**Background**

Crews that supply mountain huts, pylons and building sites have to carry heavy goods where no vehicle can go. They need a delivery drone that lifts a slung load, sets it down without a helper at the far end, and travels to the start point in an ordinary van. The product is an electric coaxial quadcopter: four arms, each with one rotor above another.

**Goals**

- Carry 100 kg of cargo on a sling and release it by radio.
- Hover for 0.21 h with the full load.
- Let the load swing 30° to any side without touching or damaging the craft.
- After the loss of any one rotor, stay under control long enough to land.
- Show the pilot a live picture from straight ahead to straight down.
- Offer two independent ways to cut drive power, one by hand at the craft and one by radio, that don't rely on the flight computer.

**Constraints**

- Ready to fly, everything including the turning rotors fits over a 4 × 4 m pad.
- Stowed, it fits a load space 2.4 m long, 1.9 m wide and 1.2 m high. Batteries may travel separately. Stowing needs no tools.
- Mass without cargo, batteries included: 220 kg at most.
- No battery unit that the crew changes in the field weighs more than 25 kg.
- Two people can roll it over hard ground with the batteries out.
- It flies in rain and stands outdoors on bare ground.
- Volume: 60 a year.
- The maker is a small machining and welding shop. It has no product-specific moulds or dies, and can't heat-treat a complete frame after welding.

**Design reasoning**

**What 100 kg does to the airframe**

The craft weighs about 208 kg, 201 kg in its pieces and 7 kg in its leads, so it flies at 308 kg. Each arm lifts 308 × 9.81 / 4 = 755 N in hover. Gusts and climbs need more, and I let the controller go to 1,200 N an arm, 1.6 times hover, for 10 s. The slung load then pulls 100 × 9.81 × 1.6 = 1,570 N.

I size the structure for more, 1,570 N an arm and 2,160 N on the hook. The controller can't have this reserve: it would put up to 150 MPa on welded metal that bears 115, and on nearly empty packs over 200 A through each speed controller's 180 A fuse. At 1,200 N that fuse sees 141 A, and a pack's 400 A fuse 282 A.

On the ground I take 2 g at touchdown with the cargo already down: 208 × 9.81 × 2 / 4 = 1,020 N a leg.

**Rotor size against hover time**

Hover power falls as the rotor grows. With 1,620 mm propellers I estimate 46 kW at 285 kg, so 46 × (308 / 285)^1.5 = 51.7 kW at 308 kg. At 1,300 mm it would be 51.7 × 1,620 / 1,300 = 64 kW, which cuts the hover time by a fifth. With the motors on a 1,980 mm square, neighbouring discs stay 360 mm apart and the swept square is 1,980 + 1,620 = 3,600 mm.

Energy comes from four 3.5 kWh packs: 14 kWh × 0.8 / 51.7 kW = 0.217 h. With 3 kWh each it would be 0.186 h. Two packs of twice the size would weigh 40 kg each, too much for one person. Six packs would bring the craft to 248 kg, over the limit. Each of the four weighs 20 kg and gives 51,700 / 103.6 / 4 = 125 A in hover, against a rating of 300 A. That weight asks for 175 Wh/kg, which packs for cargo drones reach. At 150 Wh/kg a pack would weigh 23.3 kg and the craft 221 kg, over the limit.

**Direct drive**

A rotor in hover needs about 6,460 W × 0.9 / 185 rad/s = 31 N·m at 1,770 rpm. A motor wound for 32 rpm/V gives 0.298 N·m/A, so 120 A yields 35 N·m continuously and 300 A yields 90 N·m. The thrust limit asks for 31 × 1.6 = 50 N·m. A smaller geared motor would do too, but adds eight gearboxes to lubricate and inspect.

I buy wound stators and magnet rings and make the housings. Two 6005 bearings carry the 785 N thrust of each rotor either way, so one motor serves upright and inverted. Vanes under the bell cap draw cooling air through the base.

The two folding blades are clamped between plates on 12 mm shoulder bolts. With a blade's 0.4 kg taken at half radius, 2,900 rpm pulls 0.4 × 0.405 × 304² = 15 kN, or 66 MPa in double shear.

**A ring that can't be heat-treated**

The frame is 6061-T6 tube, welded and used as welded, so I count on 115 MPa beside the seams. Each arm puts 1,570 N × 0.95 m = 1.49 kN·m on a ring corner. The 65 × 8 arm stub sees 82 MPa there; with a 5 mm wall it would see 113 and have no margin.

The end tubes take 1.16 kN·m of this. At their cable slots that means about 125 MPa if the ring works alone, which is too much. So legs, rails and posts form a second frame 165 mm below the ring, tied to it by arched gussets, and share the bending. A 10 mm gusset leads part of each arm's moment into its leg. The gussets are laser-cut flat plates that locate in the welding jig.

**Folding without loading the latch**

Arms that fold downward would hang the whole lift moment on the latch: 1.25 kN·m over 100 mm is 12.5 kN. I stand the hinge pin upright instead, so the arm folds sideways and two cheeks of milled 7075 carry the lift. The latch then only resists turning about the pin. Its disc springs are squeezed 1.4 mm at 450 N/mm, two stacks together 1.26 kN, which holds 126 N·m against the 90 N·m of one motor at its peak. A cam lever closes it by hand, past centre, and a spring catch keeps the lever shut.

The rear hinges sit 110 mm further out than the front ones, so a folded rear arm lies outside the front arm.

The arm is a bought 65 × 3 carbon tube. At the socket's mouth it carries 1,570 N × 0.62 m / 8,660 mm³ = 112 MPa. Aluminium of that size would also hold, but weighs 2 kg more over four arms.

**A hook that stays put while the load swings**

A hook on one long tether would let the load wander toward the legs. I hang a small steel frame on four wire ropes from the side rails and hold its apex with four stays, because on the ropes alone it would tip under a swinging load. At the apex a swivel lets a bought 300 kg release hook swing 35° both ways. At 35° the sling passes 147 mm from the middle at the height of the square frame, whose bars begin at 192 mm.

**Standing, rolling and changing packs**

Each skid with its two legs is one 38 × 3 tube, bent soft and then aged. It joins the frame at bolted scarf joints, so a bent skid can be replaced. If a front wheel takes a leg's whole 2 g load, 1,020 N × 0.21 m / 2,680 mm³ puts 80 MPa on the top of that leg's tube. Two wheels at the front bends let a crew lift the tail and push.

Packs slide down acetal guides, past a spring latch, onto blade sockets. The blades have unequal widths, so the poles can't be reversed.

**Wiring and the nose bay**

Power leads run inside the ring and arms, out of the rotors' reach. Rain that gets into the ring drains through a hole under each end tube. A keyed connector in each hinge lets an arm come off, and a loose helix in the tube gives slack for folding. Every speed controller has a 180 A fuse at the copper bus plates in the nose.

The nose cover is printed in PA12, since there are no moulds. Printed length scatters, so six middle screws locate it in 4.8 mm holes and eight end screws sit in 4.8 × 6 mm slots. A ball camera hangs below on rubber mounts. A stop button and a separate stop receiver both open the packs' own switches.

**Building and servicing**

The frame is welded and coated first. Hinge forks, skids and racks follow, then the arms, built complete on the bench. Then come the nose bay, camera and load frame. Propellers and packs go on last. Motor screws are reached through the bell once the propeller is off.

To stow it, the crew takes out the packs and folds one side at a time, front arm first. With all packs out and only both front arms folded, the centre of mass lies about 0.34 m behind the middle. The skids bear up to 0.41 m, so a slope of 5° could tip the craft backward. A milled foot on each skid's rear bend, 15 mm off the ground, catches it at 0.62 m.

**Check against the brief**

- Payload 100 kg: to be tested. There is thrust for 2.1 times hover, of which the controller allows 1.6, but the ring can't hold 2.1 alone, so the frame and hook gear must be proof-loaded. The electric hook's release by radio is to be tested under load.
- Hover 0.21 h: not shown yet. The sum gives 14 kWh × 0.8 / 51.7 kW = 0.217 h at 208 kg. It holds up to 214 kg, which leaves 6 kg for the changes still open. This margin of 3% rests on my 46 kW and on 3.5 kWh in a 20 kg pack, so the packs must be weighed and a hover with full load timed.
- Mass under 220 kg: open. I count 208 kg before the changes still to come, but packs of 150 Wh/kg would make it 221 kg. The pack's maker must guarantee 20 kg, and the craft must be weighed.
- Swing 30°: clearance met for the sling, 35° at the stops; strength at full swing to be tested. The cargo must stay below the skids as it swings, and the least sling length for that is still to be worked out.
- Loss of a rotor: to be tested. The remaining one can give 785 N against 755 N, but at about 63 N·m, far over its continuous 35. So the controller idles the survivor's twin on the opposite arm, and six rotors carry 504 N and 42 N·m each, which is still over 35. The test must show that the motors stand this until landing, and that the two full arms, at 1,010 N of the 1,200 N allowed, can still steer.
- Camera view: met, 30° up to 90° down, though the front crossbar crosses the picture at about 60° down.
- Two power cuts: missed in part. Neither needs the flight computer, but they aren't independent: the button is wired through the stop receiver, and both share the hub board and the packs' cables. The button needs its own pair of stop lines and input at each pack, as one line alone cuts nothing, and must be worked from outside the swept square, as a hand must now reach between turning rotors. Both ways still end at the same pack switches, so every start must first prove that these open.
- 4 × 4 m pad: met, 3.6 m.
- Stowed size: met, about 2.0 × 1.7 × 1.0 m with the blades folded. Packs, latches and blades are worked by hand.
- Battery unit: met at 20 kg, to be weighed. Even at 150 Wh/kg it would be 23.3 kg.
- Rolling: not shown. Lifting the tail at the ring's rear tube takes 128 × 9.81 × 0.62 / 1.015 / 2 = 384 N from each of two people. That is 39 kg, and ISO 11228-1 starts from 25 kg for one lifter, so handles further back or a tail wheel must be added.
- Rain: to be tested.
- Bare ground: to be tested outdoors. The craft rests on its two wheels and four skid flats, each flat about 0.14 m long, and how far they sink in soft soil must be worked out.
- 60 a year in a small shop: no piece that the shop makes needs its own mould or die, and the frame is used as welded. Whether the shop can make 60 depends on the hours for each craft, which I haven't added up.

Weak spots:

- At 1,570 N an arm I expect local peaks of 120 to 150 MPa at the front leg gussets. The thrust limit of 1,200 N brings the worst to 115 MPa, which leaves no margin, so these gussets are proof-loaded and inspected. The frame must also be strengthened there, in a form and thickness still to be worked out. The model that follows lacks this, the stop button's own lines and outside control, the hinge switches, the help for rolling and more room for the phase leads, and its release waits for all five.
- The load frame's rods reach an estimated 134 MPa at the thrust limit and full swing. With 2,160 N on the hook it would be 185 MPa, close to yield.
- The phase leads pass 0.9 mm under the turning vanes. They must be laced down to the winding, but the model has neither lacing nor sleeves, so the vanes or the leads' way must change to make room for both.
- The skids have no dampers, so the controller must land gently. I have yet to work out the sink rate that keeps touchdown within 2 g.
- Nothing senses an unlocked arm. A switch at each hinge must block starting until it feels the lever shut against the arm tube, as a lever can also be shut beside an open hinge.

design.py (build123d, millimetres) builds the pieces and their assembly, and ends with product, the parts list, where each made piece names the folder of its shop programs. Its other words: bodies: what moves as one, the first standing still; joins: how the copies of a body hold; joints: a tree, each at 0 in the pose drawn; stops: copies that meet at the end of a range; followers: pushed along until they touch; springs: their two ends; cables: drawn only; order: each copy with the way it comes from, and how far; show: about six seconds of the product at work; carries: the load of its use; yearly: how many are made in a year; spec: the ratings, loads, sizes and flows of such a product; drives: what moves each axis; tools: tool points with their payload; balances: it walks, flies, swims or balances. Part 1 of 4:

FILE: design.py
"""Folding coaxial X8 cargo drone for a 100 kg load. The nose points to -y; +x is its left side."""
from functools import cache
from math import acos, atan2, cos, degrees, hypot, radians, sin, sqrt, tan

from build123d import *


# ---------------------------------------------------------------- sizes
# Layout
RING_X, RING_Y, RING_Z = 250, 395, 790  # corner of the centre ring
MOTOR_XY = 990
ARM_ANGLE = degrees(atan2(MOTOR_XY - RING_Y, MOTOR_XY - RING_X))
ARM_REACH = hypot(MOTOR_XY - RING_X, MOTOR_XY - RING_Y)
HINGE_FRONT, HINGE_REAR = 60, 170  # ring corner to hinge; staggered, so that folded arms lie side by side
FOLD_FRONT, FOLD_REAR = 127.5, 119  # a folded front arm lies along the ring and the rear arm outside it
TAP_DRILL = {3: 2.5, 4: 3.3, 5: 4.2, 6: 5, 8: 6.8, 10: 8.5, 12: 10.2}
PITCH = {3: 0.5, 4: 0.7, 5: 0.8, 6: 1, 8: 1.25, 10: 1.5, 12: 1.75}
CLINCH_HOLE = {4: 5.4, 6: 8.7}
CLEAR = {3: 3.4, 4: 4.5, 5: 5.5, 6: 6.6, 8: 9}
COUNTERBORE = {4: 9, 5: 10, 6: 11, 8: 14}
LEAD = 0.5  # lead-in chamfer

# Welded frame
TUBE_D = 65
TUBE_R = TUBE_D / 2
SIDE_WALL, END_WALL, STUB_WALL = 5, 6, 8  # for 1.5 kN m from each arm, in metal that welding has softened to 115 MPa
STUB_SEAT, CLAMP_PLAY = 64.5, 0.03  # the stub's machined end in its hinge
MITRE_RING, MITRE_SIDE, MITRE_END = 45, (90 + ARM_ANGLE) / 2, (180 - ARM_ANGLE) / 2
HARNESS_SLOT, HARNESS_SIDE_Y, HARNESS_FRONT_X = (72, 28), -275, 178  # cable ways into the nose bay
LEAD_SLOT = (56, 28)  # cable way under each battery socket
PORT_D, PORT_AT, PORT_LEAN = 16, 65, 40  # plugged ports each side of a socket, through which its leads are drawn
FITTING_D, FITTING_LEAN, FITTINGS_FRONT, FITTINGS_REAR = 5, 55, (-78, -68, 0, 25, 75), (-10, 0, 10)  # holes for accessories in the end tubes
TAIL_SLOT = (50, 16)
VENT_D, VENT_AT = 6, 90
RING_DRAIN = 125  # a hole under each end tube lets rain out of the ring
LEG_D, LEG_LEAN, LEG_STUB = 38, 16.5, 196  # each leg leans out in the plane of its arm
LEG_WALL, LEG_STUB_WALL = 3, 8  # the top of a leg shares the arm's bending
RAIL_D, RAIL_Z = 25, 625
RAIL_WALL, SIDE_RAIL_WALL = 2, 3  # the side rails carry the load frame
POST_TRIM = 5  # the horns of the notch end this far from the rail's axis
GUSSET_T, LEG_GUSSET_T, GUSSET_CLIP = 4, 10, 6  # the gusset under an arm leads its bending into the leg
SEAT_SIZE, SEAT_WALL, SEAT_SCREW = (104, 50, 16), 4, (45, 16)  # channel under a battery socket

# Landing gear
LUG_SPIGOT, LUG_MIDDLE, LUG_LAP, LUG_SLOPE, LUG_HOLE, LUG_SEAT = 15, 38, 60, 10, 15, 9  # scarf joint of frame and skid
SKID_BEND, HUMP_TOP, HUMP_FOOT, HUMP_RISE = 110, 75, 235, 104
BAR_D, BAR_FRONT_Z, BAR_REAR_Z = 28, 290, 405
BAR_WALL = 2
COLLAR_D, COLLAR_LENGTH, COLLAR_EAR, COLLAR_EAR_T, COLLAR_SCREW = 46, 72, 35, 16, (29.5, 29)
COLLAR_BORE = LEG_D + 0.3  # slides over the coated leg and its dressed seam
SLIT, FILLET = 3, 5.5
BAR_PIVOT, BAR_EYE = 41, 10  # leg axis to the pivot bolt; metal round that bolt
END_D, END_LENGTH, END_FORK, END_FLOOR, END_PIN, END_SEAT = 48, 36, 12, 14, 26, 18.5
WHEEL_D, WHEEL_WIDTH, WHEEL_X, WHEEL_Y = 130, 26, 422, -620
SHOE_ANGLE, SHOE_SPREAD, SHOE_FACE, SHOE_HALF, SHOE_WIDTH = 30, 15, 136, 38, 54  # wheel clamp on the skid's bend
SHOE_PLAY, SHOE_WASHER = 1.2, (18, 1.5)  # rubber washers take up the bend's ovality
FOOT_BACK, FOOT_LOW, FOOT_T, FOOT_ROOT = 222, -108, 18, (146, -86)  # foot behind each skid, from the centre of its rear bend; it clears the ground by 15
FORK_WIDTH, FORK_GAP, FORK_HEIGHT, FORK_BASE, FORK_EYE, FORK_SCREW = 38, 28, 40, 5, 11, 12

# Batteries and racks
PACK, PACK_X, PACK_Y, PACK_Z = (134, 310, 320), 378, 163, 560
PACK_BASE, PACK_LID, PACK_HANDLE, PACK_RIBS = 15, 13, 30, 14
PACK_PANEL, DISPLAY, DISPLAY_X = (58, 10), (28, 92, 17), -54
GUIDE, GUIDE_X, GUIDE_TOP = (44, 110, 8), 122, 60  # from the side tube's axis
GUIDE_SCREWS = [(12, -30), (-12, 10)]
RACK_Y, RACK_T, RACK_REACH, RACK_JAW, RACK_NOSE, BLADE_T = 320, 14, 145, 43, 12, 12
RACK_WINDOW = (72, 0, 32, 56)
TIE, TIE_X = (16, 4), 51  # a flat bar under each rack keeps its brackets square
LATCH_Z, GROOVE_LEAD = 42, (4, 3)  # the mouth of a pack's groove widens and deepens by this much
PLUNGER_PITCH, PLUNGER_PIN, PLUNGER_STROKE, PLUNGER_HOLE = 1.5, 6, 6, 7  # M12 x 1.5 spring latches, and the holes they drop into
SOCKET_HEIGHT, SOCKET_BASE, SOCKET_GAP = 31, 8, 1
CONTACT_T, CONTACT_LENGTH, CONTACT_FUNNEL = 4, 16, 2.5  # blades on the pack, shrouded contacts on the live frame side
CONTACTS = [(-22, 30), (22, 22)]  # middle and width of plus and minus; unequal, so that they mate one way only
CLAMP_R, CLAMP_EAR, CLAMP_EAR_T, CLAMP_SCREW, CLAMP_GAP, CLAMP_BLEND = 37.5, 52, 9, 45, 0.5, 10.5  # half clamps for the 65 tube
MID_CLAMP, MID_SCREW, MID_WINDOW = 62, 20, 30

# Arm hinge: x along the arm from the start of the sleeve, +y toward the latch
SLEEVE, SLEEVE_BORE, SLEEVE_BOLT, SLEEVE_BOLT_SEAT = 62, 58, 30, 39
CONNECTOR, CONNECTOR_FLANGE, CONNECTOR_BACK, PLUG = (48, 72), (64, 3), 42, (42, 92)  # diameters, and how far they reach along the arm
SLEEVE_SECTION = [(48, 14), (21, 41), (-17, 41), (-43, 15)]
SLEEVE_PINCH, SLEEVE_PINCH_Y, SLEEVE_PINCH_SEAT, SLEEVE_SLIT = (12, 46), 40, 12, 56
FORK_BACK, FORK_END, FORK_SIDE, FORK_WALL, FORK_OUT = 68, 205, -54, 38, 48
FORK_HALF, JAW_HALF, JAW_PLAY = 52, 41, 0.1
CHEEK_WINDOW, CHEEK_RECESS, FLUTE_DEPTH = (168, -2, 44, 32), (112, 6, 44, 50), 3
FLUTE, FLUTE_Z = (105, 68, 18), (-28, 0, 28)
CABLE_BORE = 54
PIN_AT, PIN_D, KNUCKLE = (92, -42), 14, 13
BUSH_D, BUSH_LENGTH, BUSH_PRESS = 18, 20, 0.05
PIN_HEAD, CENTRE_HOLE, PIN_GROOVE = (20, 3), 3, (10, 1.3, 3)  # groove for a DIN 6799 10 clip
LOCK_R, LOCK_ANGLE, LOCK_LOBE, LOCK_DEPTH = 30, -32, 11, 6  # a spring latch in the cheek holds the folded arm
LINK_AT, LINK_EAR, LINK_HALF, LINK_SLOT, LINK_SLOT_END = (187, 58), 13, 32, 9.4, 174
SOCKET_BACK, SOCKET_FLOOR, SOCKET_FACE, SOCKET_END, SOCKET_BOLT = 83, 152, 222, 272, 180
FLANK_HALF, FLANK_END, FLANK_POCKET, FLANK_ROOT = 30, (200, -42), 14, 8
CATCH, CATCH_TOP, CATCH_HALF = 11, 70, 24
SOCKET_EAR, SOCKET_PINCH, SOCKET_PINCH_SEAT, SOCKET_SLIT = (6, 49), (250, 41), 8, 226
SOCKET_WINDOW = (122, 6, 36, 40)
CAM_R, CAM_THROW, CAM_PAST, BARREL_D, LEVER_HALF = 14, 3.5, 10, 14, 20  # the cam locks 10 degrees past centre
LATCH_PAD, LATCH_PAD_T, PAD_HOLLOW, PAD_SCREW = (20, 40), 7.5, 50, 13.5  # the cam lies in the hollow of a sprung bronze seat
PAD_GAP, PAD_LIFT = 0.6, 0.4  # behind the seat when the lever is shut, and its rise when the lever opens
DISC, DISC_STACK, DISC_POCKET = (14, 7.2, 0.8), (8, 7.4), 14.5  # DIN 2093 A14; two stacks of 8, 8.8 high when free, give 1.25 kN
GUARD, SAFETY_AT = (21, 31), (16, 2)  # fin beside the lever that holds its safety catch, and the lever's hole for it
CAM_AT = (SOCKET_FACE + PAD_GAP + LATCH_PAD_T + CAM_R + CAM_THROW * cos(radians(CAM_PAST)), LINK_AT[1])
LEVER_FOOT = TUBE_R - LINK_AT[1]  # a shut lever stands on the arm tube
LEVER_LONG = [(-3.4, 14.5), (14, 14.5, 20), (95, 29, 2), (96, 23, 2), (69, 18, 5.5), (64, LEVER_FOOT, 3), (52, LEVER_FOOT, 3), (46, 12, 5.5), (22, -7, 12), (0, -12.9)]
LEVER_SHORT = [(0, 14.1), (26, 8, 20), (70, -3, 2), (69, -9, 2), (45, -8, 5.5), (43, LEVER_FOOT, 2), (35, LEVER_FOOT, 2), (33, -9, 5.5), (0, -12.9)]
LEVER_OPEN, LINK_OPEN = 90, (107, 129)

# Arm and motor mounts
ARM_WALL = 3
MOUNT_LENGTH, MOUNT_R, MOUNT_EAR, MOUNT_EAR_T, MOUNT_SCREW = 76, 38, 52, 12, (30, 45)
NECK, NECK_FROM, NECK_HOLE, NECK_HOLE_Z = (66, 62), 44, 20, 54
FLANGE_D, FLANGE_UNDER, FLANGE_Z, SPIGOT = 97, 69, 82, 2
MOUNT_ROOM, LEAD_POCKET = (52, 48), (44, 20, 10)  # way of the phase leads
NECK_POCKET = (38, 16, 3, 56)  # width, height, depth and middle, in each end of the neck
CLOCK_PIN = 32  # pin that clocks the lower mount on the tube
LOWER_TILT = 3  # the lower rotors lean toward the centre
ESC_AT, ESC, ESC_Z, ESC_Y = 798, (124, 64, 38), (-11, 55), 45
ESC_CLAMP, ESC_PINCH, ESC_SCREW, ESC_HOLE, ESC_HOLE_X, ESC_PLATE, ESC_SEAT = 84, 28, 36, 32, 20, 7, 23
ESC_WINDOW = (58, 52, 12)  # length, height and middle of the cable way
TUBE_WINDOW, PHASE_SLOT = (58, 36, 6), (46, 24, -4)

# Motor: z from the face of its mount
BASE_NECK_D, BASE_NECK, SHIELD_D, SHIELD_T, BASE_HEIGHT = 100, 18, 140, 2.5, 58  # cooling air enters round the shield
NECK_VENT, NECK_VENT_Z, NECK_VENTS = 8, 12.5, (-20, 0, 20)  # inlets and drains of each pocket
STATOR_ID, STATOR_OD, STACK, SLOTS, POLES = 108, 150, 32, 36, 42
BEARING_D, BEARING_BORE, BEARING_W, BEARING_Z, BEARING_STOP = 47, 25, 12, (7, 46), 41  # two 6005-2RS C3
SEAT_D, JOURNAL_D = BEARING_D - 0.02, BEARING_BORE + 0.01  # N7, with retaining compound for when it runs hot, and k5
BASE_POCKET, BASE_POCKET_ARC, BASE_FLOOR, BASE_SCREW_R = (31, 48.5), 52, 8, 42
BASE_POCKETS, BASE_SCREW_ANGLES = (0, 90, 180, 270), (25, 155, 205, 335)  # the screws are reached through the bell, under the propeller
BELL_D, BELL_ID, BELL_FROM, BELL_TOP, BELL_WEB, BELL_SPIGOT, BELL_EDGE = 167, 158, 18, 75, 5, 7, 3
VANES, VANE_T, VANE_HEIGHT, VANE_FROM, TAB_T = 12, 9, 4, 52, 4  # a fan under the cap throws the air out over the ring's edge
RING_PIN, RING_PIN_ANGLES, BELL_SCREW, SPACER_D = (3, 8), (0, 120, 240), 20, 30
DRAIN_HOLES, DRAIN_D = [(-26, 40), (0, 44), (26, 40)], 6
SHAFT_END, SHAFT_FLANGE_D, SHAFT_FLANGE_T, SHAFT_SHOULDER, SHAFT_HOLLOW, PILOT_D, PILOT = 3, 52, 9, 30, 12, 20, 9
CLIP_D, CLIP_T, CLIP_GROOVE = 23.9, 1.2, 1.3  # DIN 471 25 x 1.2

# Propeller, 64 x 23 in
PIVOT_R, PIVOT_D, ROOT_R, ROOT_T, WASHER_T, ROTOR_Z = 52, 12, 23, 16, 1, 103
HUB_LENGTH, HUB_WIDTH, HUB_SCREW, HUB_RELIEF, HUB_FOOT = 152, 48, 14, 4, 30
HUB_DECK, HUB_TOP = ROTOR_Z - ROOT_T / 2 - WASHER_T, ROTOR_Z + ROOT_T / 2 + WASHER_T
CAP_T, CAP_RIB, CAP_GROOVE, CAP_SEAT = 7, (74, 16, 3), (62, 7), 4
SHOULDER, PIVOT_HEAD, PIVOT_SPOT, PIVOT_SQUEEZE = 30, 19, 26, 0.1  # the nut seats on the shoulder when the blade is squeezed so much
BLADE = [  # radius; narrow side and height of the leading edge; wide side and height of the trailing edge; thickness
    (84, 20, 0, 20, -1, 12), (100, 27, 2, 29, -7, 13), (124, 32, 5, 46, -17, 13), (152, 36, 7, 59, -25, 13),
    (200, 39, 8, 60, -27, 12), (300, 41, 7, 52, -22, 10), (450, 42, 2, 38, -16, 8), (600, 41, -3, 26, -14, 6),
    (700, 36, -11, 19, -19, 5), (770, 25, -23, 18, -29, 4), (810, 12, -34, 18, -38, 3)]

# Nose bay
NOSE_X, NOSE_FRONT, NOSE_BACK, NOSE_CORNER = 287, -435, -218, 50
TRAY_T, GASKET_T, GASKET_WIDTH, COVER_WALL = 4, 3, 9, 2.5
GASKET_GAP, GASKET_STOP = 2, 9  # stops round the cover's screws leave the foam squeezed by a third
GASKET_HOLE, GASKET_EYE = 10, 15  # the seal runs round each stop
TRAY_LIFT, TRAY_SPACER = 3, 10  # spacers keep the tray off the welds
DECK_Z = RING_Z + TUBE_R + TRAY_LIFT + TRAY_T
COVER_Z = DECK_Z + GASKET_GAP
COVER_BODY = [(0, NOSE_X, NOSE_FRONT, NOSE_BACK, NOSE_CORNER), (57, 258, -396, -228, 30), (64, 248, -386, -235, 26)]  # height, half width, front, back, corner
COVER_CROWN = [(50, 160, -394, -231, 20), (103, 117, -378, -236, 18), (111, 105, -368, -244, 14)]
COVER_NOSE = [(6, 125, -429, -380, 14), (99, 74, -388, -350, 16), (108, 68, -374, -350, 10)]
BOSS_D, BOSS_Y, STUB_D, STUB_AT, COVER_TOP = 92, -311, (46, 38), (226, -322), 123
COVER_MID_SCREWS, COVER_SEAT = [(x, y) for y in (-423, -240) for x in (-75, 0, 75)], 4
COVER_END_SCREWS = [(s * x, y) for x, y in ((205, -423), (175, -232), (275, -360), (275, -240)) for s in (1, -1)]  # round the ends of the seal
COVER_SCREWS = COVER_MID_SCREWS + COVER_END_SCREWS
COVER_HOLE, COVER_SLOT = 4.8, 6  # ISO 273 coarse for M4; slots at the end screws take up the scatter of the cover's length
DIMPLE, TOP_DIMPLES, NOSE_DIMPLES = (5, 0.8), [(-66, -293, COVER_CROWN[-1][0]), (22, -322, COVER_TOP)], [(-64, 20), (25, 20)]  # blind centre marks for accessories
JAW_NOTCH = (234, 19, 10)  # room for the front rack brackets
TRAY_FRONT_X, TRAY_SIDE_Y, WEEP_HOLES = (-45, 45), (-368, -233), [(-130, -234), (130, -234)]
GROMMET_WALL, GROMMET_LIP = 1.5, 2
BUS_Y, BUS_LENGTH, BUS_T, BUS_POST = -306.5, 115, 4, 20  # two copper plates, minus over plus
PLUS_X, MINUS_X, BUS_EDGE, BUS_WINDOW = 50, 27, 9, 22  # rows of terminals, metal beside them, and the way of the camera's cables
PACK_LANES, TAP_LANE, ARM_LANES = (-257, -281), -269, (-299, -318, -337, -356)  # terminals of a side: packs, converter, rear arm, front arm
PLUS_POSTS, MINUS_POSTS = [(x, y) for y in (-264, -345) for x in (-32, 32)], [(0, -260), (0, -322)]
FUSE, FUSE_PITCH, FUSE_TAG, BLOCK, BLOCK_SCREW = (17.7, 26), 41.8, (12.7, 1.6), (18, 77), 19  # BS 88 size LET, and its terminal block
PACK_LUG, ARM_LUG, TAP_LUG, TAP_FUSE = (6, 15, 3, 12.2, 28), (6, 12, 2.4, 8.5, 26), (4, 8, 1, 4, 14), (4, 8, 1, 8, 34)  # screw, palm, its thickness, barrel, length
BOARD, BOARD_CORNER, BOARD_AT, STANDOFF = (172, 48, 1.6), 3, (-50, -391), 10
BOARD_HOLES = [(x, y) for x in (-81, 81) for y in (-19, 19)] + [(-28, 0), (28, 0)]
BOARD_SOCKETS = {  # latching plugs of the hub board
    "stop receiver": (-66, 18), "right packs": (-47, 18), "rear right arm": (-25, 18), "satellite receiver": (-3, 18),
    "camera": (14, 18), "hook": (32, 18), "radio": (49, 18), "left packs": (66, 18), "right converter": (-80, 0), "left converter": (80, 0),
    "front right arm": (-63, -18), "rear left arm": (-36, -18), "front left arm": (-10, -18),
    "first feed": (7, -18), "second feed": (20, -18), "flight controller": (39, -18), "throttles": (62, -18)}
CONTROLLER, CONTROLLER_AT, FOAM_T = (76, 40, 22), (92, -391), 3
BRICK, BRICK_SCREW, CONVERTER_X, RADIO_AT, RECEIVER_AT = (64, 40, 18), 28, 150, (165, -335), (-190, -335)  # converters, radio and stop receiver
STOP_AT, STOP_D, STOP_STROKE = (-135, -335), 16, 3  # the stop button hangs under the tray, beside the camera

# Camera
CAMERA_Y, CAMERA_Z, BALL_R, BALL_HALF = -345, 543, 69, 50
GIMBAL_TOP, DAMPER, DAMPER_AT = 666, (18, 20), (48, 36)
HANGER_D, HANGER_T, HANGER_TOP, HANGER_SCREW, HANGER_BORE = 22, 4, 46, 17, 16

# Load frame
SWING_HALF, SWING_Z, APEX_X, APEX_Z = 198, 300, 45, 482
SWING_BAR_D, SWING_ROD_D, NODE_D, APEX_NODE_D = 12, 10, 28, 22
SWING_WALL, SWING_ROD_WALL = 1.5, 2
EYE_T, EYE_R, EYE_HOLE, EYE_OUT = 5, 11, 9, 32
ANCHOR_Y, ANCHOR_DROP, ANCHOR_FOOT, ROPE_D, THIMBLE_R = 370, 28, 22, 4, 8  # the load frame hangs on four wire ropes
STAY_Y = 305  # and four wire stays from its apex keep it from swaying and tipping
BRIDGE_T, SWIVEL_Z, LOAD_SWING = 8, 510, 35
BRIDGE_CROWN, BRIDGE_SHOULDER, BRIDGE_UNDER = 20, 10, 9  # the bridge's edges, from the swivel's pin
SWIVEL, SWIVEL_DROP, SWIVEL_SLOTS, SWIVEL_PIN = (20, 20), 29, (18, 7.5), 6
BRIDGE_HOLE = SWIVEL_PIN + 0.3  # the swivel's cheeks bear on the bridge before the pin cocks in it
SWIVEL_BEVEL = 2  # room for the hook's shoulder at the end of its swing
HOOK_CASE, HOOK_THROAT, HOOK_JAW, HOOK_OPEN = (18, 56, 40), 22, (-18, -57), 110  # the case holds a servo and the sear

# ---------------------------------------------------------------- worked-out geometry
UP, DOWN, ALONG, BACK, LEFT, RIGHT = (0, 0, 1), (0, 0, -1), (1, 0, 0), (-1, 0, 0), (0, 1, 0), (0, -1, 0)
ON_BASE = (Align.CENTER, Align.CENTER, Align.MIN)
CUT, KEEP = Mode.SUBTRACT, Mode.INTERSECT


def polar(r, angle, about=(0, 0)):
    return about[0] + r * cos(radians(angle)), about[1] + r * sin(radians(angle))


def leg_way(sx=1, sy=1):
    x, y = polar(sin(radians(LEG_LEAN)), ARM_ANGLE)
    return Vector(sx * x, sy * y, -cos(radians(LEG_LEAN)))


def leg_point(z, sx=1, sy=1):
    return Vector(sx * RING_X, sy * RING_Y, RING_Z) + leg_way(sx, sy) * ((RING_Z - z) / cos(radians(LEG_LEAN)))


END_SPLAY, SIDE_SPLAY = 90 - degrees(acos(leg_way().X)), 90 - degrees(acos(leg_way().Y))  # a leg's lean in the end and side frames
RAIL_ON_LEG = (RING_Z - RAIL_Z) / cos(radians(LEG_LEAN))
END_DROP, SIDE_DROP = RAIL_ON_LEG * cos(radians(END_SPLAY)), RAIL_ON_LEG * cos(radians(SIDE_SPLAY))
LEG_TOP = 20  # a leg stub starts this far from the ring corner, before its cope is cut
COPE_ANGLES = [*[s * 2 * mitre for mitre in (MITRE_END, MITRE_SIDE) for s in (1, -1)], 0]  # of the stub and the ring tubes, for a left or right corner
LUG_LENGTH = LUG_MIDDLE + LUG_LAP / 2 + 4
SKID_START = LEG_STUB + 2 * LUG_MIDDLE
SKID_DROP = (RING_Z - LEG_D / 2) / cos(radians(LEG_LEAN)) * cos(radians(SIDE_SPLAY))
SKID_HALF = leg_point(LEG_D / 2).Y
SKID_HALF_PATH = [polar(SKID_START, SIDE_SPLAY - 90, (RING_Y, 0)), (SKID_HALF, -SKID_DROP), (HUMP_FOOT, -SKID_DROP), (HUMP_TOP, HUMP_RISE - SKID_DROP)]
SKID_PATH = SKID_HALF_PATH + [(-x, y) for x, y in reversed(SKID_HALF_PATH)]
BEND_CENTRE = (SKID_HALF - SKID_BEND * tan(radians(45 + SIDE_SPLAY / 2)), SKID_BEND - SKID_DROP)
SHOE_BOLTS = [polar(SKID_BEND, a) for a in (-SHOE_SPREAD, SHOE_SPREAD)]
SHOE_GAP, SHOE_FLOOR, SHOE_BACK = LEG_D + 2 * SHOE_PLAY, SKID_BEND + LEG_D / 2, SKID_BEND - 14
FORK_REACH = -WHEEL_Y - BEND_CENTRE[0] - SHOE_FACE
COLLAR_PIVOT = BAR_PIVOT * cos(radians(END_SPLAY))
SEAT_TOP = sqrt(TUBE_R**2 - (SEAT_SIZE[1] / 2 - SEAT_WALL) ** 2) + SEAT_SIZE[2]
ARM_END = ARM_REACH + MOUNT_LENGTH / 2
STUB_END = SLEEVE_BORE - CONNECTOR_FLANGE[1]
LOCK_AT, CATCH_AT = polar(LOCK_R, LOCK_ANGLE, PIN_AT), (CAM_AT[0] + SAFETY_AT[0], CAM_AT[1] + SAFETY_AT[1])
PAD_SCREWS = [(SOCKET_FACE, LINK_AT[1], z) for z in (-PAD_SCREW, PAD_SCREW)]
FLANK_POCKETS = [(x, z) for x, zs in ((118, (-17, 17)), (134, (0,)), (150, (-17, 17)), (166, (0,)), (182, (-17, 17))) for z in zs]
BASE_SCREWS = [polar(BASE_SCREW_R, a) for a in BASE_SCREW_ANGLES]
STACK_Z = BASE_HEIGHT - STACK
WEB_Z = BELL_TOP - BELL_WEB
RING_TOP = WEB_Z - VANE_HEIGHT
THIMBLE_IN = EYE_HOLE / 2 + sqrt((THIMBLE_R - ROPE_D / 2) ** 2 - (EYE_T / 2) ** 2)  # eye's centre to thimble's centre
HANGER_LENGTH = DECK_Z - TRAY_T - GIMBAL_TOP - DAMPER[1] - 2 * HANGER_T


def four(x, y):
    return [(sx * x, sy * y) for sx in (1, -1) for sy in (1, -1)]


def level(points, z):
    return [(x, y, z) for x, y in points]


def butt(node_d, tube_d, wall):
    """From a ball's centre to the square end of a tube that sits on it."""
    return sqrt((node_d / 2) ** 2 - (tube_d / 2 - wall) ** 2)


SWING_BAR = 2 * (SWING_HALF - butt(NODE_D, SWING_BAR_D, SWING_WALL))
SWING_ROD = Vector(SWING_HALF - APEX_X, SWING_HALF, APEX_Z - SWING_Z).length - sum(butt(d, SWING_ROD_D, SWING_ROD_WALL) for d in (NODE_D, APEX_NODE_D))


# ---------------------------------------------------------------- features that many pieces share
def outline(corners, mode=Mode.ADD):
    """A polygon in the open sketch; a third number rounds that corner."""
    with BuildSketch() as sketch:
        Polygon(*[c[:2] for c in corners], align=None)
        for x, y, radius in [c for c in corners if len(c) == 3]:
            fillet(sketch.vertices().sort_by_distance((x, y, 0))[0], radius)
    add(sketch.sketch, mode=mode)


def bore(d, depth, points, way=DOWN, lead=0):
    """Round holes in the open part, with a lead-in chamfer if asked for."""
    with Locations(*[Plane(p, z_dir=way) for p in points]):
        Cylinder(d / 2, depth, align=ON_BASE, mode=CUT)
        if lead:
            Cone(d / 2 + lead, d / 2, lead, align=ON_BASE, mode=CUT)


def boss(d, height, points, way=UP):
    with Locations(*[Plane(p, z_dir=way) for p in points]):
        Cylinder(d / 2, height, align=ON_BASE)


def block(x, y, z, mode=Mode.ADD):
    with Locations((sum(x) / 2, sum(y) / 2, sum(z) / 2)):
        Box(abs(x[1] - x[0]), abs(y[1] - y[0]), abs(z[1] - z[0]), mode=mode)


def both(half):
    return -half, half


def side_plane(y):
    """The plane at that y, with sketch axes x and z; its normal is -y."""
    return Plane.XZ.offset(-y)


def turned(profile):
    """A solid of revolution about z from (diameter, z) corners."""
    with BuildSketch(Plane.XZ) as section:
        Polygon(*[(d / 2, z) for d, z in profile], align=None)
    revolve(section.sketch, Axis.Z)


def tube(d, wall, start, end, plane=Plane.YZ):
    with BuildSketch(plane.offset(start)) as section:
        Circle(d / 2)
        Circle(d / 2 - wall, mode=CUT)
    extrude(section.sketch, end - start)


def plate(sketch, thickness):
    with BuildPart() as piece:
        extrude(sketch, thickness, dir=UP)
    return piece.part


def pierce(holes):
    """Round holes (x, y, d) in the open sketch."""
    for x, y, d in holes:
        with Locations((x, y)):
            Circle(d / 2, mode=CUT)


# ---------------------------------------------------------------- welded frame
def ring_tube(length, wall, outer_mitre):
    """A tube of the ring along x, pointed at both ends; +y is the outside of the ring."""
    half, out = length / 2, TUBE_R + 1
    inner, outer = half - out / tan(radians(MITRE_RING)), half - out / tan(radians(outer_mitre))
    tube(TUBE_D, wall, -half, half)
    with BuildSketch() as plan:
        outline([(half, 0), (outer, out), (-outer, out), (-half, 0), (-inner, -out), (inner, -out)])
    extrude(plan.sketch, out, both=True, mode=KEEP)


def top_slots(size, places):
    with BuildSketch() as slots:
        with Locations(*[(x, 0) for x in places]):
            SlotOverall(*size)
    extrude(slots.sketch, TUBE_R, mode=CUT)


RACK_BOLT_Y = RACK_Y + RACK_T / 2


def round_tube(x, lean):
    """The place on a ring tube that lies so many degrees from its top toward +y; z points out."""
    return Pos(x, 0, 0) * Rot(-lean, 0, 0) * Pos(0, 0, TUBE_R)


def wall_holes(d, places):
    for place in places:
        bore(d, TUBE_R, [place.position], -Plane(place).z_dir)


PORTS = [round_tube(y + s, -PORT_LEAN) for y in both(PACK_Y) for s in both(PORT_AT)]
FRONT_FITTINGS, REAR_FITTINGS = [round_tube(-x, FITTING_LEAN) for x in FITTINGS_FRONT], [round_tube(x, 90) for x in FITTINGS_REAR]


def side_tube(nose):
    """nose: the end of x that lies under the nose bay."""
    with BuildPart() as piece:
        ring_tube(2 * RING_Y, SIDE_WALL, MITRE_SIDE)
        top_slots(LEAD_SLOT, both(PACK_Y))
        top_slots(HARNESS_SLOT, [-nose * HARNESS_SIDE_Y])
        wall_holes(PORT_D, PORTS)
        bore(CLEAR[6], TUBE_D, [(x, 0, TUBE_R) for x in both(RACK_BOLT_Y)])
        bore(4, TUBE_R, [(-nose * y, 0, TUBE_R) for y in TRAY_SIDE_Y])
    return piece.part


def make_left_side_tube():
    return side_tube(1)


def make_right_side_tube():
    return side_tube(-1)


def make_front_tube():
    with BuildPart() as piece:
        ring_tube(2 * RING_X, END_WALL, MITRE_END)
        top_slots(HARNESS_SLOT, both(HARNESS_FRONT_X))
        wall_holes(FITTING_D, FRONT_FITTINGS)
        bore(4, TUBE_R, [(x, 0, TUBE_R) for x in TRAY_FRONT_X])
        bore(VENT_D, TUBE_R, [(RING_DRAIN, 0, -TUBE_R)], UP)
    return piece.part


def make_rear_tube():
    with BuildPart() as piece:
        ring_tube(2 * RING_X, END_WALL, MITRE_END)
        top_slots(TAIL_SLOT, [0])
        wall_holes(FITTING_D, REAR_FITTINGS)
        bore(VENT_D, TUBE_R, [(RING_DRAIN, 0, -TUBE_R)], UP)
    return piece.part


def arm_stub(hinge, vent):
    length, out = hinge + STUB_END, TUBE_R + 1
    with BuildPart() as piece:
        tube(TUBE_D, STUB_WALL, 0, length)
        with BuildSketch(Plane.YZ.offset(hinge - 1)):  # seat of the hinge
            Circle(out)
            Circle((STUB_SEAT - CLAMP_PLAY) / 2, mode=CUT)
        extrude(amount=length, mode=CUT)
        with BuildSketch():
            outline([(0, 0), (out / tan(radians(MITRE_SIDE)), -out), (length, -out), (length, out), (out / tan(radians(MITRE_END)), out)])
        extrude(amount=out, both=True, mode=KEEP)
        bore(8.2, TUBE_D, [(hinge + SLEEVE_BOLT, 0, TUBE_R)])
        if vent:
            bore(VENT_D, TUBE_D, [(VENT_AT, 0, TUBE_R)])
    return piece.part


def make_front_stub():
    return arm_stub(HINGE_FRONT, False)


def make_rear_stub():
    return arm_stub(HINGE_REAR, True)


def cope_way(angle):
    """In a leg's coordinates: the way from the ring corner along a tube that leaves it at that angle to the arm."""
    return Vector(*polar(1, 90 - LEG_LEAN), 0) * cos(radians(angle)) + Vector(UP) * sin(radians(angle))


def make_leg_stub():
    """Along x from the ring corner, +y toward the arm; its top is coped to the stub and both ring tubes."""
    with BuildPart() as piece:
        tube(LEG_D, LEG_STUB_WALL, LEG_TOP, LEG_STUB)
        bore(LEG_D - 2 * LEG_WALL, LUG_SPIGOT + 1, [(LEG_STUB, 0, 0)], BACK)
        for angle in COPE_ANGLES:
            bore(TUBE_D, TUBE_D, [(0, 0, 0)], cope_way(angle))
        bore(3, LEG_D / 2, [(LEG_STUB / 2, -LEG_D / 2, 0)], LEFT)  # weld vent
    return piece.part


def rail(half, splay, wall):
    """Notched at both ends for legs that spread toward -z."""
    with BuildPart() as piece:
        tube(RAIL_D, wall, -half, half)
        for s in (1, -1):
            with Locations(Plane((s * half, 0, 0), z_dir=(s * sin(radians(splay)), 0, -cos(radians(splay))))):
                Cylinder(LEG_D / 2, 3 * RAIL_D, mode=CUT)
        bore(3, RAIL_D / 2, [(half / 2, 0, -RAIL_D / 2)], UP)  # weld vent
    return piece.part


def make_end_rail():
    return rail(leg_point(RAIL_Z).X, END_SPLAY, RAIL_WALL)


def make_side_rail():
    return rail(leg_point(RAIL_Z).Y, SIDE_SPLAY, SIDE_RAIL_WALL)


def make_post():
    with BuildPart() as piece:
        tube(RAIL_D, RAIL_WALL, TUBE_R - 5, END_DROP - POST_TRIM)
        Cylinder(TUBE_R, 2 * RAIL_D, mode=CUT)
        with Locations((END_DROP, 0, 0)):
            Cylinder(RAIL_D / 2, 2 * RAIL_D, mode=CUT)
        bore(3, RAIL_D / 2, [(END_DROP / 2, RAIL_D / 2, 0)], RIGHT)  # weld vent
    return piece.part


def gusset(angle, along, across, holes, other_d=TUBE_D, thickness=GUSSET_T):
    """Between a 65 tube on x and another tube at that angle. along, across: how far it runs on each, and how high it ends there."""
    r = other_d / 2
    corner = ((r + TUBE_R * cos(radians(angle))) / sin(radians(angle)), TUBE_R)
    foot = polar(r, angle - 90, polar(across[0], angle))
    with BuildSketch() as flat:
        outline([(corner[0] + GUSSET_CLIP, TUBE_R), (along[0], TUBE_R), (along[0], TUBE_R + along[1], 2),
                 (*polar(across[1], angle - 90, foot), 2), foot, polar(GUSSET_CLIP, angle, corner)])
        pierce(holes)
    return plate(flat.sketch, thickness)


def make_rear_side_gusset():
    return gusset(2 * MITRE_SIDE, (HINGE_REAR - 4, 30), (55, 42), [(35, 62, 22), (88, 56, 15), (137, 51, 12)])


def make_rear_end_gusset():
    return gusset(2 * MITRE_END, (HINGE_REAR - 4, 18), (100, 6), [(-12, 67, 10), (30, 55, 18), (88, 48, 13), (133, 44, 10)])


def make_front_side_gusset():
    return gusset(2 * MITRE_SIDE, (HINGE_FRONT - 4, 30), (55, 22), [(31, 51, 14)])


def make_front_end_gusset():
    return gusset(2 * MITRE_END, (HINGE_FRONT - 4, 26), (95, 6), [(-10, 63, 8), (25, 50, 14)])


def make_ring_gusset():
    return gusset(90, (120, 4), (88, 4), [(51, 55, 14), (78, 45, 10)])


def make_rear_leg_gusset():
    return gusset(90 - LEG_LEAN, (HINGE_REAR - 4, 8), (155, 6), [(60, 54, 20), (92, 52, 18), (123, 47, 14), (66, 86, 18), (93, 79, 14), (68, 113, 12)], LEG_D, LEG_GUSSET_T)


def make_front_leg_gusset():
    return gusset(90 - LEG_LEAN, (HINGE_FRONT - 4, 14), (95, 5), [(46, 53, 8)], LEG_D, LEG_GUSSET_T)


def arch_gusset(drop, edge, splay, top, waist, foot, holes):
    """In a side or end frame: on the ring tube, on an upright that leans by splay, and on the rail."""
    low = drop - RAIL_D / 2

    def on_upright(y):
        return edge / cos(radians(splay)) - y * tan(radians(splay)), y

    with BuildSketch() as flat:
        with BuildLine():
            Polyline((top, TUBE_R + 4), (top, TUBE_R), (on_upright(TUBE_R)[0] + GUSSET_CLIP, TUBE_R), on_upright(TUBE_R + GUSSET_CLIP),
                     on_upright(low - GUSSET_CLIP), (on_upright(low)[0] + GUSSET_CLIP, low), (foot, low), (foot, low - 4))
            ThreePointArc((foot, low - 4), waist, (top, TUBE_R + 4))
        make_face()
        pierce(holes)
    return plate(flat.sketch, GUSSET_T)


def make_end_arch():
    return arch_gusset(END_DROP, LEG_D / 2, END_SPLAY, 48, (11, 100), 28, [(23, 48, 8), (11, 68, 7), (1, 126, 8), (3, 143, 10)])


def make_side_arch():
    return arch_gusset(SIDE_DROP, LEG_D / 2, SIDE_SPLAY, 50, (16, 100), 34, [(26, 48, 8), (15, 68, 7), (7, 127, 8), (9, 144, 10)])


def make_post_arch():
    return arch_gusset(END_DROP, RAIL_D / 2, 0, 60, (24, 98), 52, [(28, 46, 11), (22, 64, 8), (21, 128, 7), (26, 144, 9)])


def make_socket_seat():
    """A channel that stands with its legs on the side tube; z = 0 is its back."""
    length, width, height = SEAT_SIZE
    with BuildPart() as piece:
        block(both(length / 2), both(width / 2), (0, height))
        block(both(length / 2), both(width / 2 - SEAT_WALL), (SEAT_WALL, height), CUT)
        with BuildSketch():
            SlotOverall(*LEAD_SLOT)
        extrude(amount=SEAT_WALL, mode=CUT)
        bore(4, SEAT_WALL, level(four(*SEAT_SCREW), 0), UP)
    return piece.part


def make_rope_anchor():
    """Origin on the rail's axis; it hangs toward -y."""
    with BuildSketch() as flat:
        with Locations((0, -ANCHOR_DROP)):
            Circle(EYE_R)
        outline([(ANCHOR_FOOT, -RAIL_D / 2), (-ANCHOR_FOOT, -RAIL_D / 2), (-ANCHOR_FOOT, -RAIL_D / 2 - 3),
                 polar(EYE_R, 215, (0, -ANCHOR_DROP)), polar(EYE_R, -35, (0, -ANCHOR_DROP)), (ANCHOR_FOOT, -RAIL_D / 2 - 3)])
        pierce([(0, -ANCHOR_DROP, EYE_HOLE)])
    return plate(flat.sketch, EYE_T)


# ---------------------------------------------------------------- landing gear
LUG_SPIGOT_D = LEG_D - 2 * LEG_WALL - 0.3
LUG_PROFILE = [(0, -LUG_SPIGOT), (LUG_SPIGOT_D - 2, -LUG_SPIGOT), (LUG_SPIGOT_D, 1 - LUG_SPIGOT), (LUG_SPIGOT_D, 0), (LEG_D, 0), (LEG_D, LUG_LENGTH), (0, LUG_LENGTH)]
SCARF = Pos(0, 0, LUG_MIDDLE) * Rot(LUG_SLOPE, 0, 0)


def make_leg_lug():
    """Two of these, one turned over, make a stepped scarf with a screw from each side."""
    with BuildPart() as piece:
        turned(LUG_PROFILE)
        with Locations(SCARF):
            block(both(LEG_D), (0, LEG_D), (-LUG_LAP / 2, LUG_LAP), CUT)
            block(both(LEG_D), both(LEG_D), (LUG_LAP / 2, LUG_LAP), CUT)
        back = -Plane(SCARF).y_dir
        for d, y, z in ((8, 0, -LUG_HOLE), (CLEAR[8], 0, LUG_HOLE), (COUNTERBORE[8], -LUG_SEAT, LUG_HOLE)):
            bore(d, LEG_D, [(SCARF * Pos(0, y, z)).position], back)
    return piece.part


SKID_BOLTS = [(s * x, y) for x, y in [polar(SKID_BEND, a - SHOE_ANGLE, BEND_CENTRE) for a in (-SHOE_SPREAD, SHOE_SPREAD)] for s in (1, -1)]  # wheel clamp and foot


def make_skid():
    """Flat in its own plane: +x to the nose, y = 0 on the ring's side tube."""
    with BuildPart() as piece:
        with BuildLine() as path:
            FilletPolyline(*SKID_PATH, radius=SKID_BEND)
        with BuildSketch(Plane(path.wire() @ 0, z_dir=path.wire() % 0)):
            Circle(LEG_D / 2)
            Circle(LEG_D / 2 - LEG_WALL, mode=CUT)
        sweep(path=path.wire())
        bore(CLEAR[6], 2 * LEG_D, level(SKID_BOLTS, LEG_D))
    return piece.part


def bar_half(z):
    return leg_point(z).X - BAR_PIVOT - END_FLOOR


def crossbar(z):
    half = bar_half(z)
    with BuildPart() as piece:
        tube(BAR_D, BAR_WALL, -half, half)
        bore(CLEAR[5], BAR_D, [(x, 0, BAR_D / 2) for x in both(half + END_FLOOR - END_PIN)])
    return piece.part


def make_front_crossbar():
    return crossbar(BAR_FRONT_Z)


def make_rear_crossbar():
    return crossbar(BAR_REAR_Z)


COLLAR_SCREWS = [(COLLAR_SCREW[0], z) for z in both(COLLAR_SCREW[1])]


def make_leg_collar():
    half, ear, reach = COLLAR_LENGTH / 2, COLLAR_EAR_T / 2, COLLAR_PIVOT + BAR_EYE
    with BuildPart() as piece:
        with BuildSketch() as section:
            Circle(COLLAR_D / 2)
            Rectangle(reach, COLLAR_EAR_T, align=(Align.MIN, Align.CENTER))
            fillet([v for v in section.vertices() if 0 < v.X < COLLAR_D / 2], FILLET)
        extrude(amount=half, both=True)
        for s in (1, -1):
            with BuildSketch(Plane.XZ):
                outline([(COLLAR_EAR, s * (half + 1)), (COLLAR_EAR, s * 16, FILLET), (reach, s * 5), (reach + 1, s * 5), (reach + 1, s * (half + 1))])
            extrude(amount=COLLAR_D, both=True, mode=CUT)
        bore(COLLAR_BORE, COLLAR_LENGTH, [(0, 0, half)], lead=LEAD)
        block((0, reach), both(SLIT / 2), both(half), CUT)
        bore(CLEAR[8], COLLAR_EAR_T, [(COLLAR_PIVOT, ear, 0)], RIGHT)
        bore(CLEAR[5], ear, [(x, ear, z) for x, z in COLLAR_SCREWS], RIGHT)
        bore(5, ear, [(x, 0, z) for x, z in COLLAR_SCREWS], RIGHT)
    return piece.part


END_OUTSIDE = [(END_D - 4, -BAR_EYE), (END_D, 2 - BAR_EYE), (END_D, END_LENGTH - 3), (END_D - 6, END_LENGTH)]
END_INSIDE = [(BAR_D + 2.2, END_LENGTH), (BAR_D + 0.2, END_LENGTH - 1), (BAR_D + 0.2, END_FLOOR)]
END_SLOT = COLLAR_EAR_T + 0.1


def make_bar_end():
    with BuildPart() as piece:
        turned([(0, -BAR_EYE), *END_OUTSIDE, *END_INSIDE, (0, END_FLOOR)])
        block(both(END_D), both(END_SLOT / 2), (-BAR_EYE, END_FORK), CUT)
        for size, z in ((8, 0), (5, END_PIN)):
            bore(COUNTERBORE[size], END_D, [(0, END_SEAT, z)], LEFT)
            bore(CLEAR[size], END_D, [(0, 0, z)], LEFT)
            bore(size, END_D, [(0, 0, z)], RIGHT)
    return piece.part


def frame(origin, x, z):
    return Location(Plane(origin, x_dir=x, z_dir=z))


def skid_place(sx):
    down = Vector(leg_way(sx).X, 0, leg_way().Z).normalized()
    return frame((sx * RING_X, 0, RING_Z), RIGHT, Vector(RIGHT).cross(-down))


def shoe_place(sx):
    return skid_place(sx) * Pos(*BEND_CENTRE) * Rot(0, 0, -SHOE_ANGLE)


def foot_place(sx):
    """The same place on the rear bend."""
    return skid_place(sx) * Rot(0, 180, 0) * Pos(*BEND_CENTRE) * Rot(0, 0, -SHOE_ANGLE)


def fork_place(sx):
    return frame((sx * WHEEL_X, WHEEL_Y + FORK_REACH, WHEEL_D / 2), RIGHT, UP)


def shoe_holes(sx):
    """Where the wheel fork's two screws enter the clamp, and their way."""
    return [(shoe_place(sx).inverse() * fork_place(sx) * Pos(0, 0, z)).position for z in both(FORK_SCREW)], (*polar(1, 180 + SHOE_ANGLE), 0)

def wheel_clamp(sx):
    def on_face(y):
        return (SHOE_FACE - y * sin(radians(SHOE_ANGLE))) / cos(radians(SHOE_ANGLE)), y

    points, way = shoe_holes(sx)
    with BuildPart() as piece:
        with BuildSketch():
            outline([(SHOE_BACK, -SHOE_HALF, 10), (SHOE_FLOOR + 6, -SHOE_HALF, 6), (*on_face(-8), 2), on_face(SHOE_HALF), (SHOE_BACK, SHOE_HALF, 10)])
        extrude(amount=SHOE_WIDTH / 2, both=True)
        block((0, SHOE_FLOOR), both(SHOE_HALF), both(SHOE_GAP / 2), CUT)
        bore(CLEAR[6], SHOE_WIDTH, level(SHOE_BOLTS, 0), UP)
        bore(6, SHOE_WIDTH, level(SHOE_BOLTS, 0))
        bore(6, 40, points, way)
    return piece.part


def make_left_wheel_clamp():
    return wheel_clamp(1)


def make_right_wheel_clamp():
    return wheel_clamp(-1)


def make_skid_foot():
    """The jaws of a wheel clamp with a tail, which keeps the craft from tipping backward."""
    def behind(x, y):
        return polar(x, SHOE_ANGLE, polar(y, SHOE_ANGLE + 90))

    with BuildPart() as piece:
        with BuildSketch():
            outline([(SHOE_BACK, -SHOE_HALF, 10), (SHOE_FLOOR + 6, -SHOE_HALF, 6), (*behind(FOOT_BACK, FOOT_LOW), 4), (*behind(FOOT_BACK, FOOT_LOW + FOOT_T), 4),
                     (*behind(*FOOT_ROOT), 10), (SHOE_FLOOR + 6, SHOE_HALF, 6), (SHOE_BACK, SHOE_HALF, 10)])
        extrude(amount=SHOE_WIDTH / 2, both=True)
        block((0, SHOE_FLOOR), both(SHOE_HALF), both(SHOE_GAP / 2), CUT)
        bore(CLEAR[6], SHOE_WIDTH, level(SHOE_BOLTS, 0), UP)
        bore(6, SHOE_WIDTH, level(SHOE_BOLTS, 0))
    return piece.part


def ring(d, hole, height):
    """A plain washer, spacer or sleeve on z = 0."""
    with BuildPart() as piece:
        tube(d, (d - hole) / 2, 0, height, Plane.XY)
    return piece.part


def make_wheel_fork():
    half, tip = FORK_HEIGHT / 2, FORK_REACH + FORK_EYE
    with BuildPart() as piece:
        with BuildSketch(Plane.XZ):
            outline([(0, -half), (12, -half), (tip, 1 - FORK_EYE, 9), (tip, FORK_EYE - 1, 9), (12, half), (0, half)])
        extrude(amount=FORK_WIDTH / 2, both=True)
        with BuildSketch():
            outline([(FORK_BASE, -FORK_GAP / 2, FILLET), (tip + 1, -FORK_GAP / 2), (tip + 1, FORK_GAP / 2), (FORK_BASE, FORK_GAP / 2, FILLET)])
        extrude(amount=half, both=True, mode=CUT)
        bore(8.2, FORK_WIDTH, [(FORK_REACH, FORK_WIDTH / 2, 0)], RIGHT)
        bore(CLEAR[6], FORK_BASE, [(0, 0, z) for z in both(FORK_SCREW)], ALONG)
    return piece.part


def make_wheel():
    r, half = WHEEL_D / 2, WHEEL_WIDTH / 2
    with BuildPart() as piece:
        with BuildSketch(Plane.XZ):
            side = [(6.1, half), (15, half), (19, 5), (40, 5), (44, half), (r, half, 11)]
            outline([(x, -y, *rest) for x, y, *rest in side] + side[::-1])
        revolve(axis=Axis.Z)
    return piece.part


def make_wheel_sleeve():
    with BuildPart() as piece:
        tube(12, 2, -FORK_GAP / 2, FORK_GAP / 2, Plane.XY)
    return piece.part


# ---------------------------------------------------------------- batteries and racks
GUIDE_LOW = GUIDE_TOP - GUIDE[1]
TIE_THREAD, TIE_SCREWS = 15, (-RACK_BOLT_Y, 0, RACK_BOLT_Y)
RACK_SCREWS = [(GUIDE_X + s * x, z) for s in (1, -1) for x, z in GUIDE_SCREWS]


def rack_plate(root):
    """The plate that carries a guide, from x = root outward, in the open sketch."""
    outline([(root, -RACK_JAW), (70, -RACK_JAW, 20), (85, GUIDE_LOW, 10), (RACK_REACH, GUIDE_LOW, 6),
             (RACK_REACH, GUIDE_TOP - 2, 6), (85, GUIDE_TOP - 2, 10), (62, RACK_JAW, 20), (root, RACK_JAW)])
    with Locations(RACK_WINDOW[:2]):
        RectangleRounded(*RACK_WINDOW[2:], 8, mode=CUT)


def make_rack_bracket():
    """Its jaws take the side tube; one bolt through both keeps it from turning."""
    with BuildPart() as piece:
        with BuildSketch():
            rack_plate(-RACK_NOSE)
            Circle(TUBE_R + 0.15, mode=CUT)
            Rectangle(RACK_JAW, TUBE_D + 0.3, align=(Align.MAX, Align.CENTER), mode=CUT)
        extrude(amount=RACK_T / 2, both=True)
        bore(5, RACK_T, level(RACK_SCREWS, RACK_T / 2))
        bore(12, RACK_T, [(GUIDE_X, LATCH_Z, RACK_T / 2)])
        bore(CLEAR[6], RACK_JAW, [(0, 0, 0)], RIGHT)
        bore(6, RACK_JAW, [(0, 0, 0)], LEFT)
        bore(COUNTERBORE[6], 4, [(0, -RACK_JAW, 0)], LEFT)
        bore(5, TIE_THREAD, [(TIE_X, -RACK_JAW, 0)], LEFT)
    return piece.part


def half_clamp(length):
    """Half a tube clamp along z, on the +x side, in the open part."""
    with BuildSketch() as section:
        Circle(CLAMP_R)
        Rectangle(2 * CLAMP_EAR_T, 2 * CLAMP_EAR)
        fillet([v for v in section.vertices() if abs(v.X) < CLAMP_R / 2 and abs(v.Y) < CLAMP_R], CLAMP_BLEND)
        Circle(TUBE_R, mode=CUT)
        split(bisect_by=Plane.YZ.offset(CLAMP_GAP))
    extrude(section.sketch, length / 2, both=True)


def clamp_cap(length, screw, windows, window_d):
    with BuildPart() as piece:
        half_clamp(length)
        bore(CLEAR[5], CLAMP_R, [(0, y, z) for y, z in four(CLAMP_SCREW, screw)], ALONG)
        bore(COUNTERBORE[5], CLAMP_R, [(CLAMP_EAR_T - 1, y, z) for y, z in four(CLAMP_SCREW, screw)], ALONG)
        bore(window_d, CLAMP_R, [(0, 0, z) for z in windows], ALONG)
    return piece.part


def make_divider_cap():
    return clamp_cap(MID_CLAMP, MID_SCREW, [0], MID_WINDOW)


def make_rack_divider():
    with BuildPart() as piece:
        half_clamp(MID_CLAMP)
        with BuildSketch():
            rack_plate(CLAMP_GAP)
            outline([(CLAMP_GAP, -CLAMP_EAR), (20, -CLAMP_EAR), (38, -RACK_JAW, 20), (52, -RACK_JAW), (52, RACK_JAW), (38, RACK_JAW, 20), (20, CLAMP_EAR), (CLAMP_GAP, CLAMP_EAR)])
            Circle(TUBE_R, mode=CUT)
        extrude(amount=BLADE_T / 2, both=True)
        bore(5, BLADE_T, level(RACK_SCREWS, BLADE_T / 2))
        bore(5, CLAMP_R, [(0, y, z) for y, z in four(CLAMP_SCREW, MID_SCREW)], ALONG)
        bore(5, TIE_THREAD, [(TIE_X, -RACK_JAW, 0)], LEFT)
    return piece.part


def make_rack_tie():
    with BuildSketch() as flat:
        SlotCenterToCenter(2 * RACK_BOLT_Y, TIE[0])
        pierce([(x, 0, CLEAR[5]) for x in TIE_SCREWS])
    return plate(flat.sketch, TIE[1])


GUIDE_SINK, GUIDE_HOLE = 11.6, 13  # for ISO 10642 M5, and for the nose of a plunger


def make_battery_guide():
    """The battery's end groove slides down over it and rests on its top."""
    width, _, thickness = GUIDE
    with BuildPart() as piece:
        with BuildSketch():
            outline([(-width / 2, GUIDE_LOW, 3), (width / 2, GUIDE_LOW, 3), (width / 2, GUIDE_TOP - 10), (width / 2 - 4, GUIDE_TOP),
                     (4 - width / 2, GUIDE_TOP), (-width / 2, GUIDE_TOP - 10)])
        extrude(amount=thickness)
        bore(CLEAR[5], thickness, level(GUIDE_SCREWS, thickness), lead=(GUIDE_SINK - CLEAR[5]) / 2)
        bore(GUIDE_HOLE, thickness, [(0, LATCH_Z, thickness)])
    return piece.part


PACK_GROOVE = RACK_Y - GUIDE[2] - PACK_Y - 0.5  # middle of a pack to the floor of its end groove
GROOVE_X = RING_X + GUIDE_X - PACK_X


def pack_plan(wider=0, deeper=0):
    RectangleRounded(*PACK[:2], 8)
    with Locations(*[(GROOVE_X, y) for y in both(PACK_GROOVE - deeper + 10)]):
        Rectangle(GUIDE[0] + 0.6 + 2 * wider, 20, mode=CUT)


def make_battery_case():
    width, length, height = PACK
    groove_top = RING_Z + GUIDE_TOP - PACK_Z
    with BuildPart() as piece:
        with BuildSketch(Plane.XY.offset(PACK_BASE)):
            pack_plan()
        extrude(amount=groove_top - PACK_BASE)
        with BuildSketch(Plane.XY.offset(groove_top)):
            RectangleRounded(width, length, 8)
        extrude(amount=height - PACK_LID - groove_top)
        with BuildSketch(Plane.XY.offset(PACK_BASE)):
            with GridLocations(width, 20, 2, PACK_RIBS):
                Rectangle(6, 9)
        extrude(amount=height, mode=CUT)
        for s in (1, -1):
            bore(PLUNGER_HOLE, 8, [(GROOVE_X, s * PACK_GROOVE, RING_Z + LATCH_Z - PACK_Z)], (0, -s, 0))
            with BuildSketch(side_plane(s * length / 2)):  # sunk panel over the groove, and the seams of the end plate
                with Locations((GROOVE_X, groove_top + 8)):
                    RectangleRounded(*PACK_PANEL, 3)
                with Locations(*[(x, height / 2) for x in both(width / 2 - 12)]):
                    Rectangle(1.5, height)
            extrude(amount=1.5, both=True, mode=CUT)
    return piece.part


def make_battery_base():
    """The flared mouths of its grooves find the guides and push the plunger back."""
    with BuildPart() as piece:
        with BuildSketch():
            pack_plan(*GROOVE_LEAD)
        with BuildSketch(Plane.XY.offset(PACK_BASE)):
            pack_plan()
        loft(ruled=True)
    return piece.part


GRIP_X, GRIP_Z, GRIP_HALF, ARCH_Y = -25, PACK[2] + 18, 140, 104


def make_battery_lid():
    """With its carrying bridge, power button and the plug that overhangs the side tube."""
    width, length, height = PACK
    top, plug_x, plug_z = height + PACK_HANDLE, RING_X - PACK_X, RING_Z + SEAT_TOP + SOCKET_HEIGHT + SOCKET_GAP - PACK_Z
    with BuildPart() as piece:
        with BuildSketch(Plane.XY.offset(height - PACK_LID)):
            RectangleRounded(width + 4, length + 4, 10)
        extrude(amount=PACK_LID)
        chamfer(piece.edges().group_by(Axis.Z)[-1], 3)
        for y in both(ARCH_Y):
            with BuildSketch(side_plane(y)):
                outline([(-63, height), (63, height), (46, top, 5), (-46, top, 5)])
                outline([(-53, height), (53, height), (41, top - 6), (-41, top - 6)], CUT)
            extrude(amount=11, both=True)
        block((-12, 43), both(ARCH_Y), (top - 5, top))
        with BuildSketch(Plane.XZ):
            outline([(plug_x - 24, plug_z), (-width / 2 - 1, plug_z), (-width / 2 - 1, height - 4), (-46, height - 4), (-46, height + 14),
                     (plug_x + 22, height + 16), (plug_x + 4, top - 4), (plug_x - 24, height + 12)])
        extrude(amount=48, both=True)
        with BuildSketch(Plane.XY.offset(height + 12)):  # finger ribs of the plug
            with Locations((plug_x + 12, 0)):
                with GridLocations(0, 12, 1, 5):
                    Rectangle(16, 5)
        extrude(amount=PACK_HANDLE, mode=CUT)
        for y, blade_width in CONTACTS:  # dead until the pack is switched on
            with BuildSketch(side_plane(y)):
                half = [(CONTACT_T / 2, plug_z), (CONTACT_T / 2, plug_z - CONTACT_LENGTH + 4), (0.8, plug_z - CONTACT_LENGTH)]
                outline([(plug_x + x, z) for x, z in half] + [(plug_x - x, z) for x, z in reversed(half)])
            extrude(amount=blade_width / 2, both=True)
        with BuildSketch(Plane.XY.offset(height)):  # panel with the power button and four charge lamps
            with Locations((DISPLAY_X, 0)):
                RectangleRounded(*DISPLAY[:2], 4)
        extrude(amount=DISPLAY[2])
        boss(14, 2, [(DISPLAY_X - 3, 32, height + DISPLAY[2])])
        bore(4, 1, [(DISPLAY_X - 3, y, height + DISPLAY[2]) for y in range(-30, 10, 10)])
    return piece.part


def make_battery_grip():
    with BuildPart() as piece:
        boss(18, 2 * GRIP_HALF, [(GRIP_X, -GRIP_HALF, GRIP_Z - 4)], LEFT)
        boss(28, 22, [(GRIP_X, y, PACK[2]) for y in both(GRIP_HALF - 8)])
    return piece.part
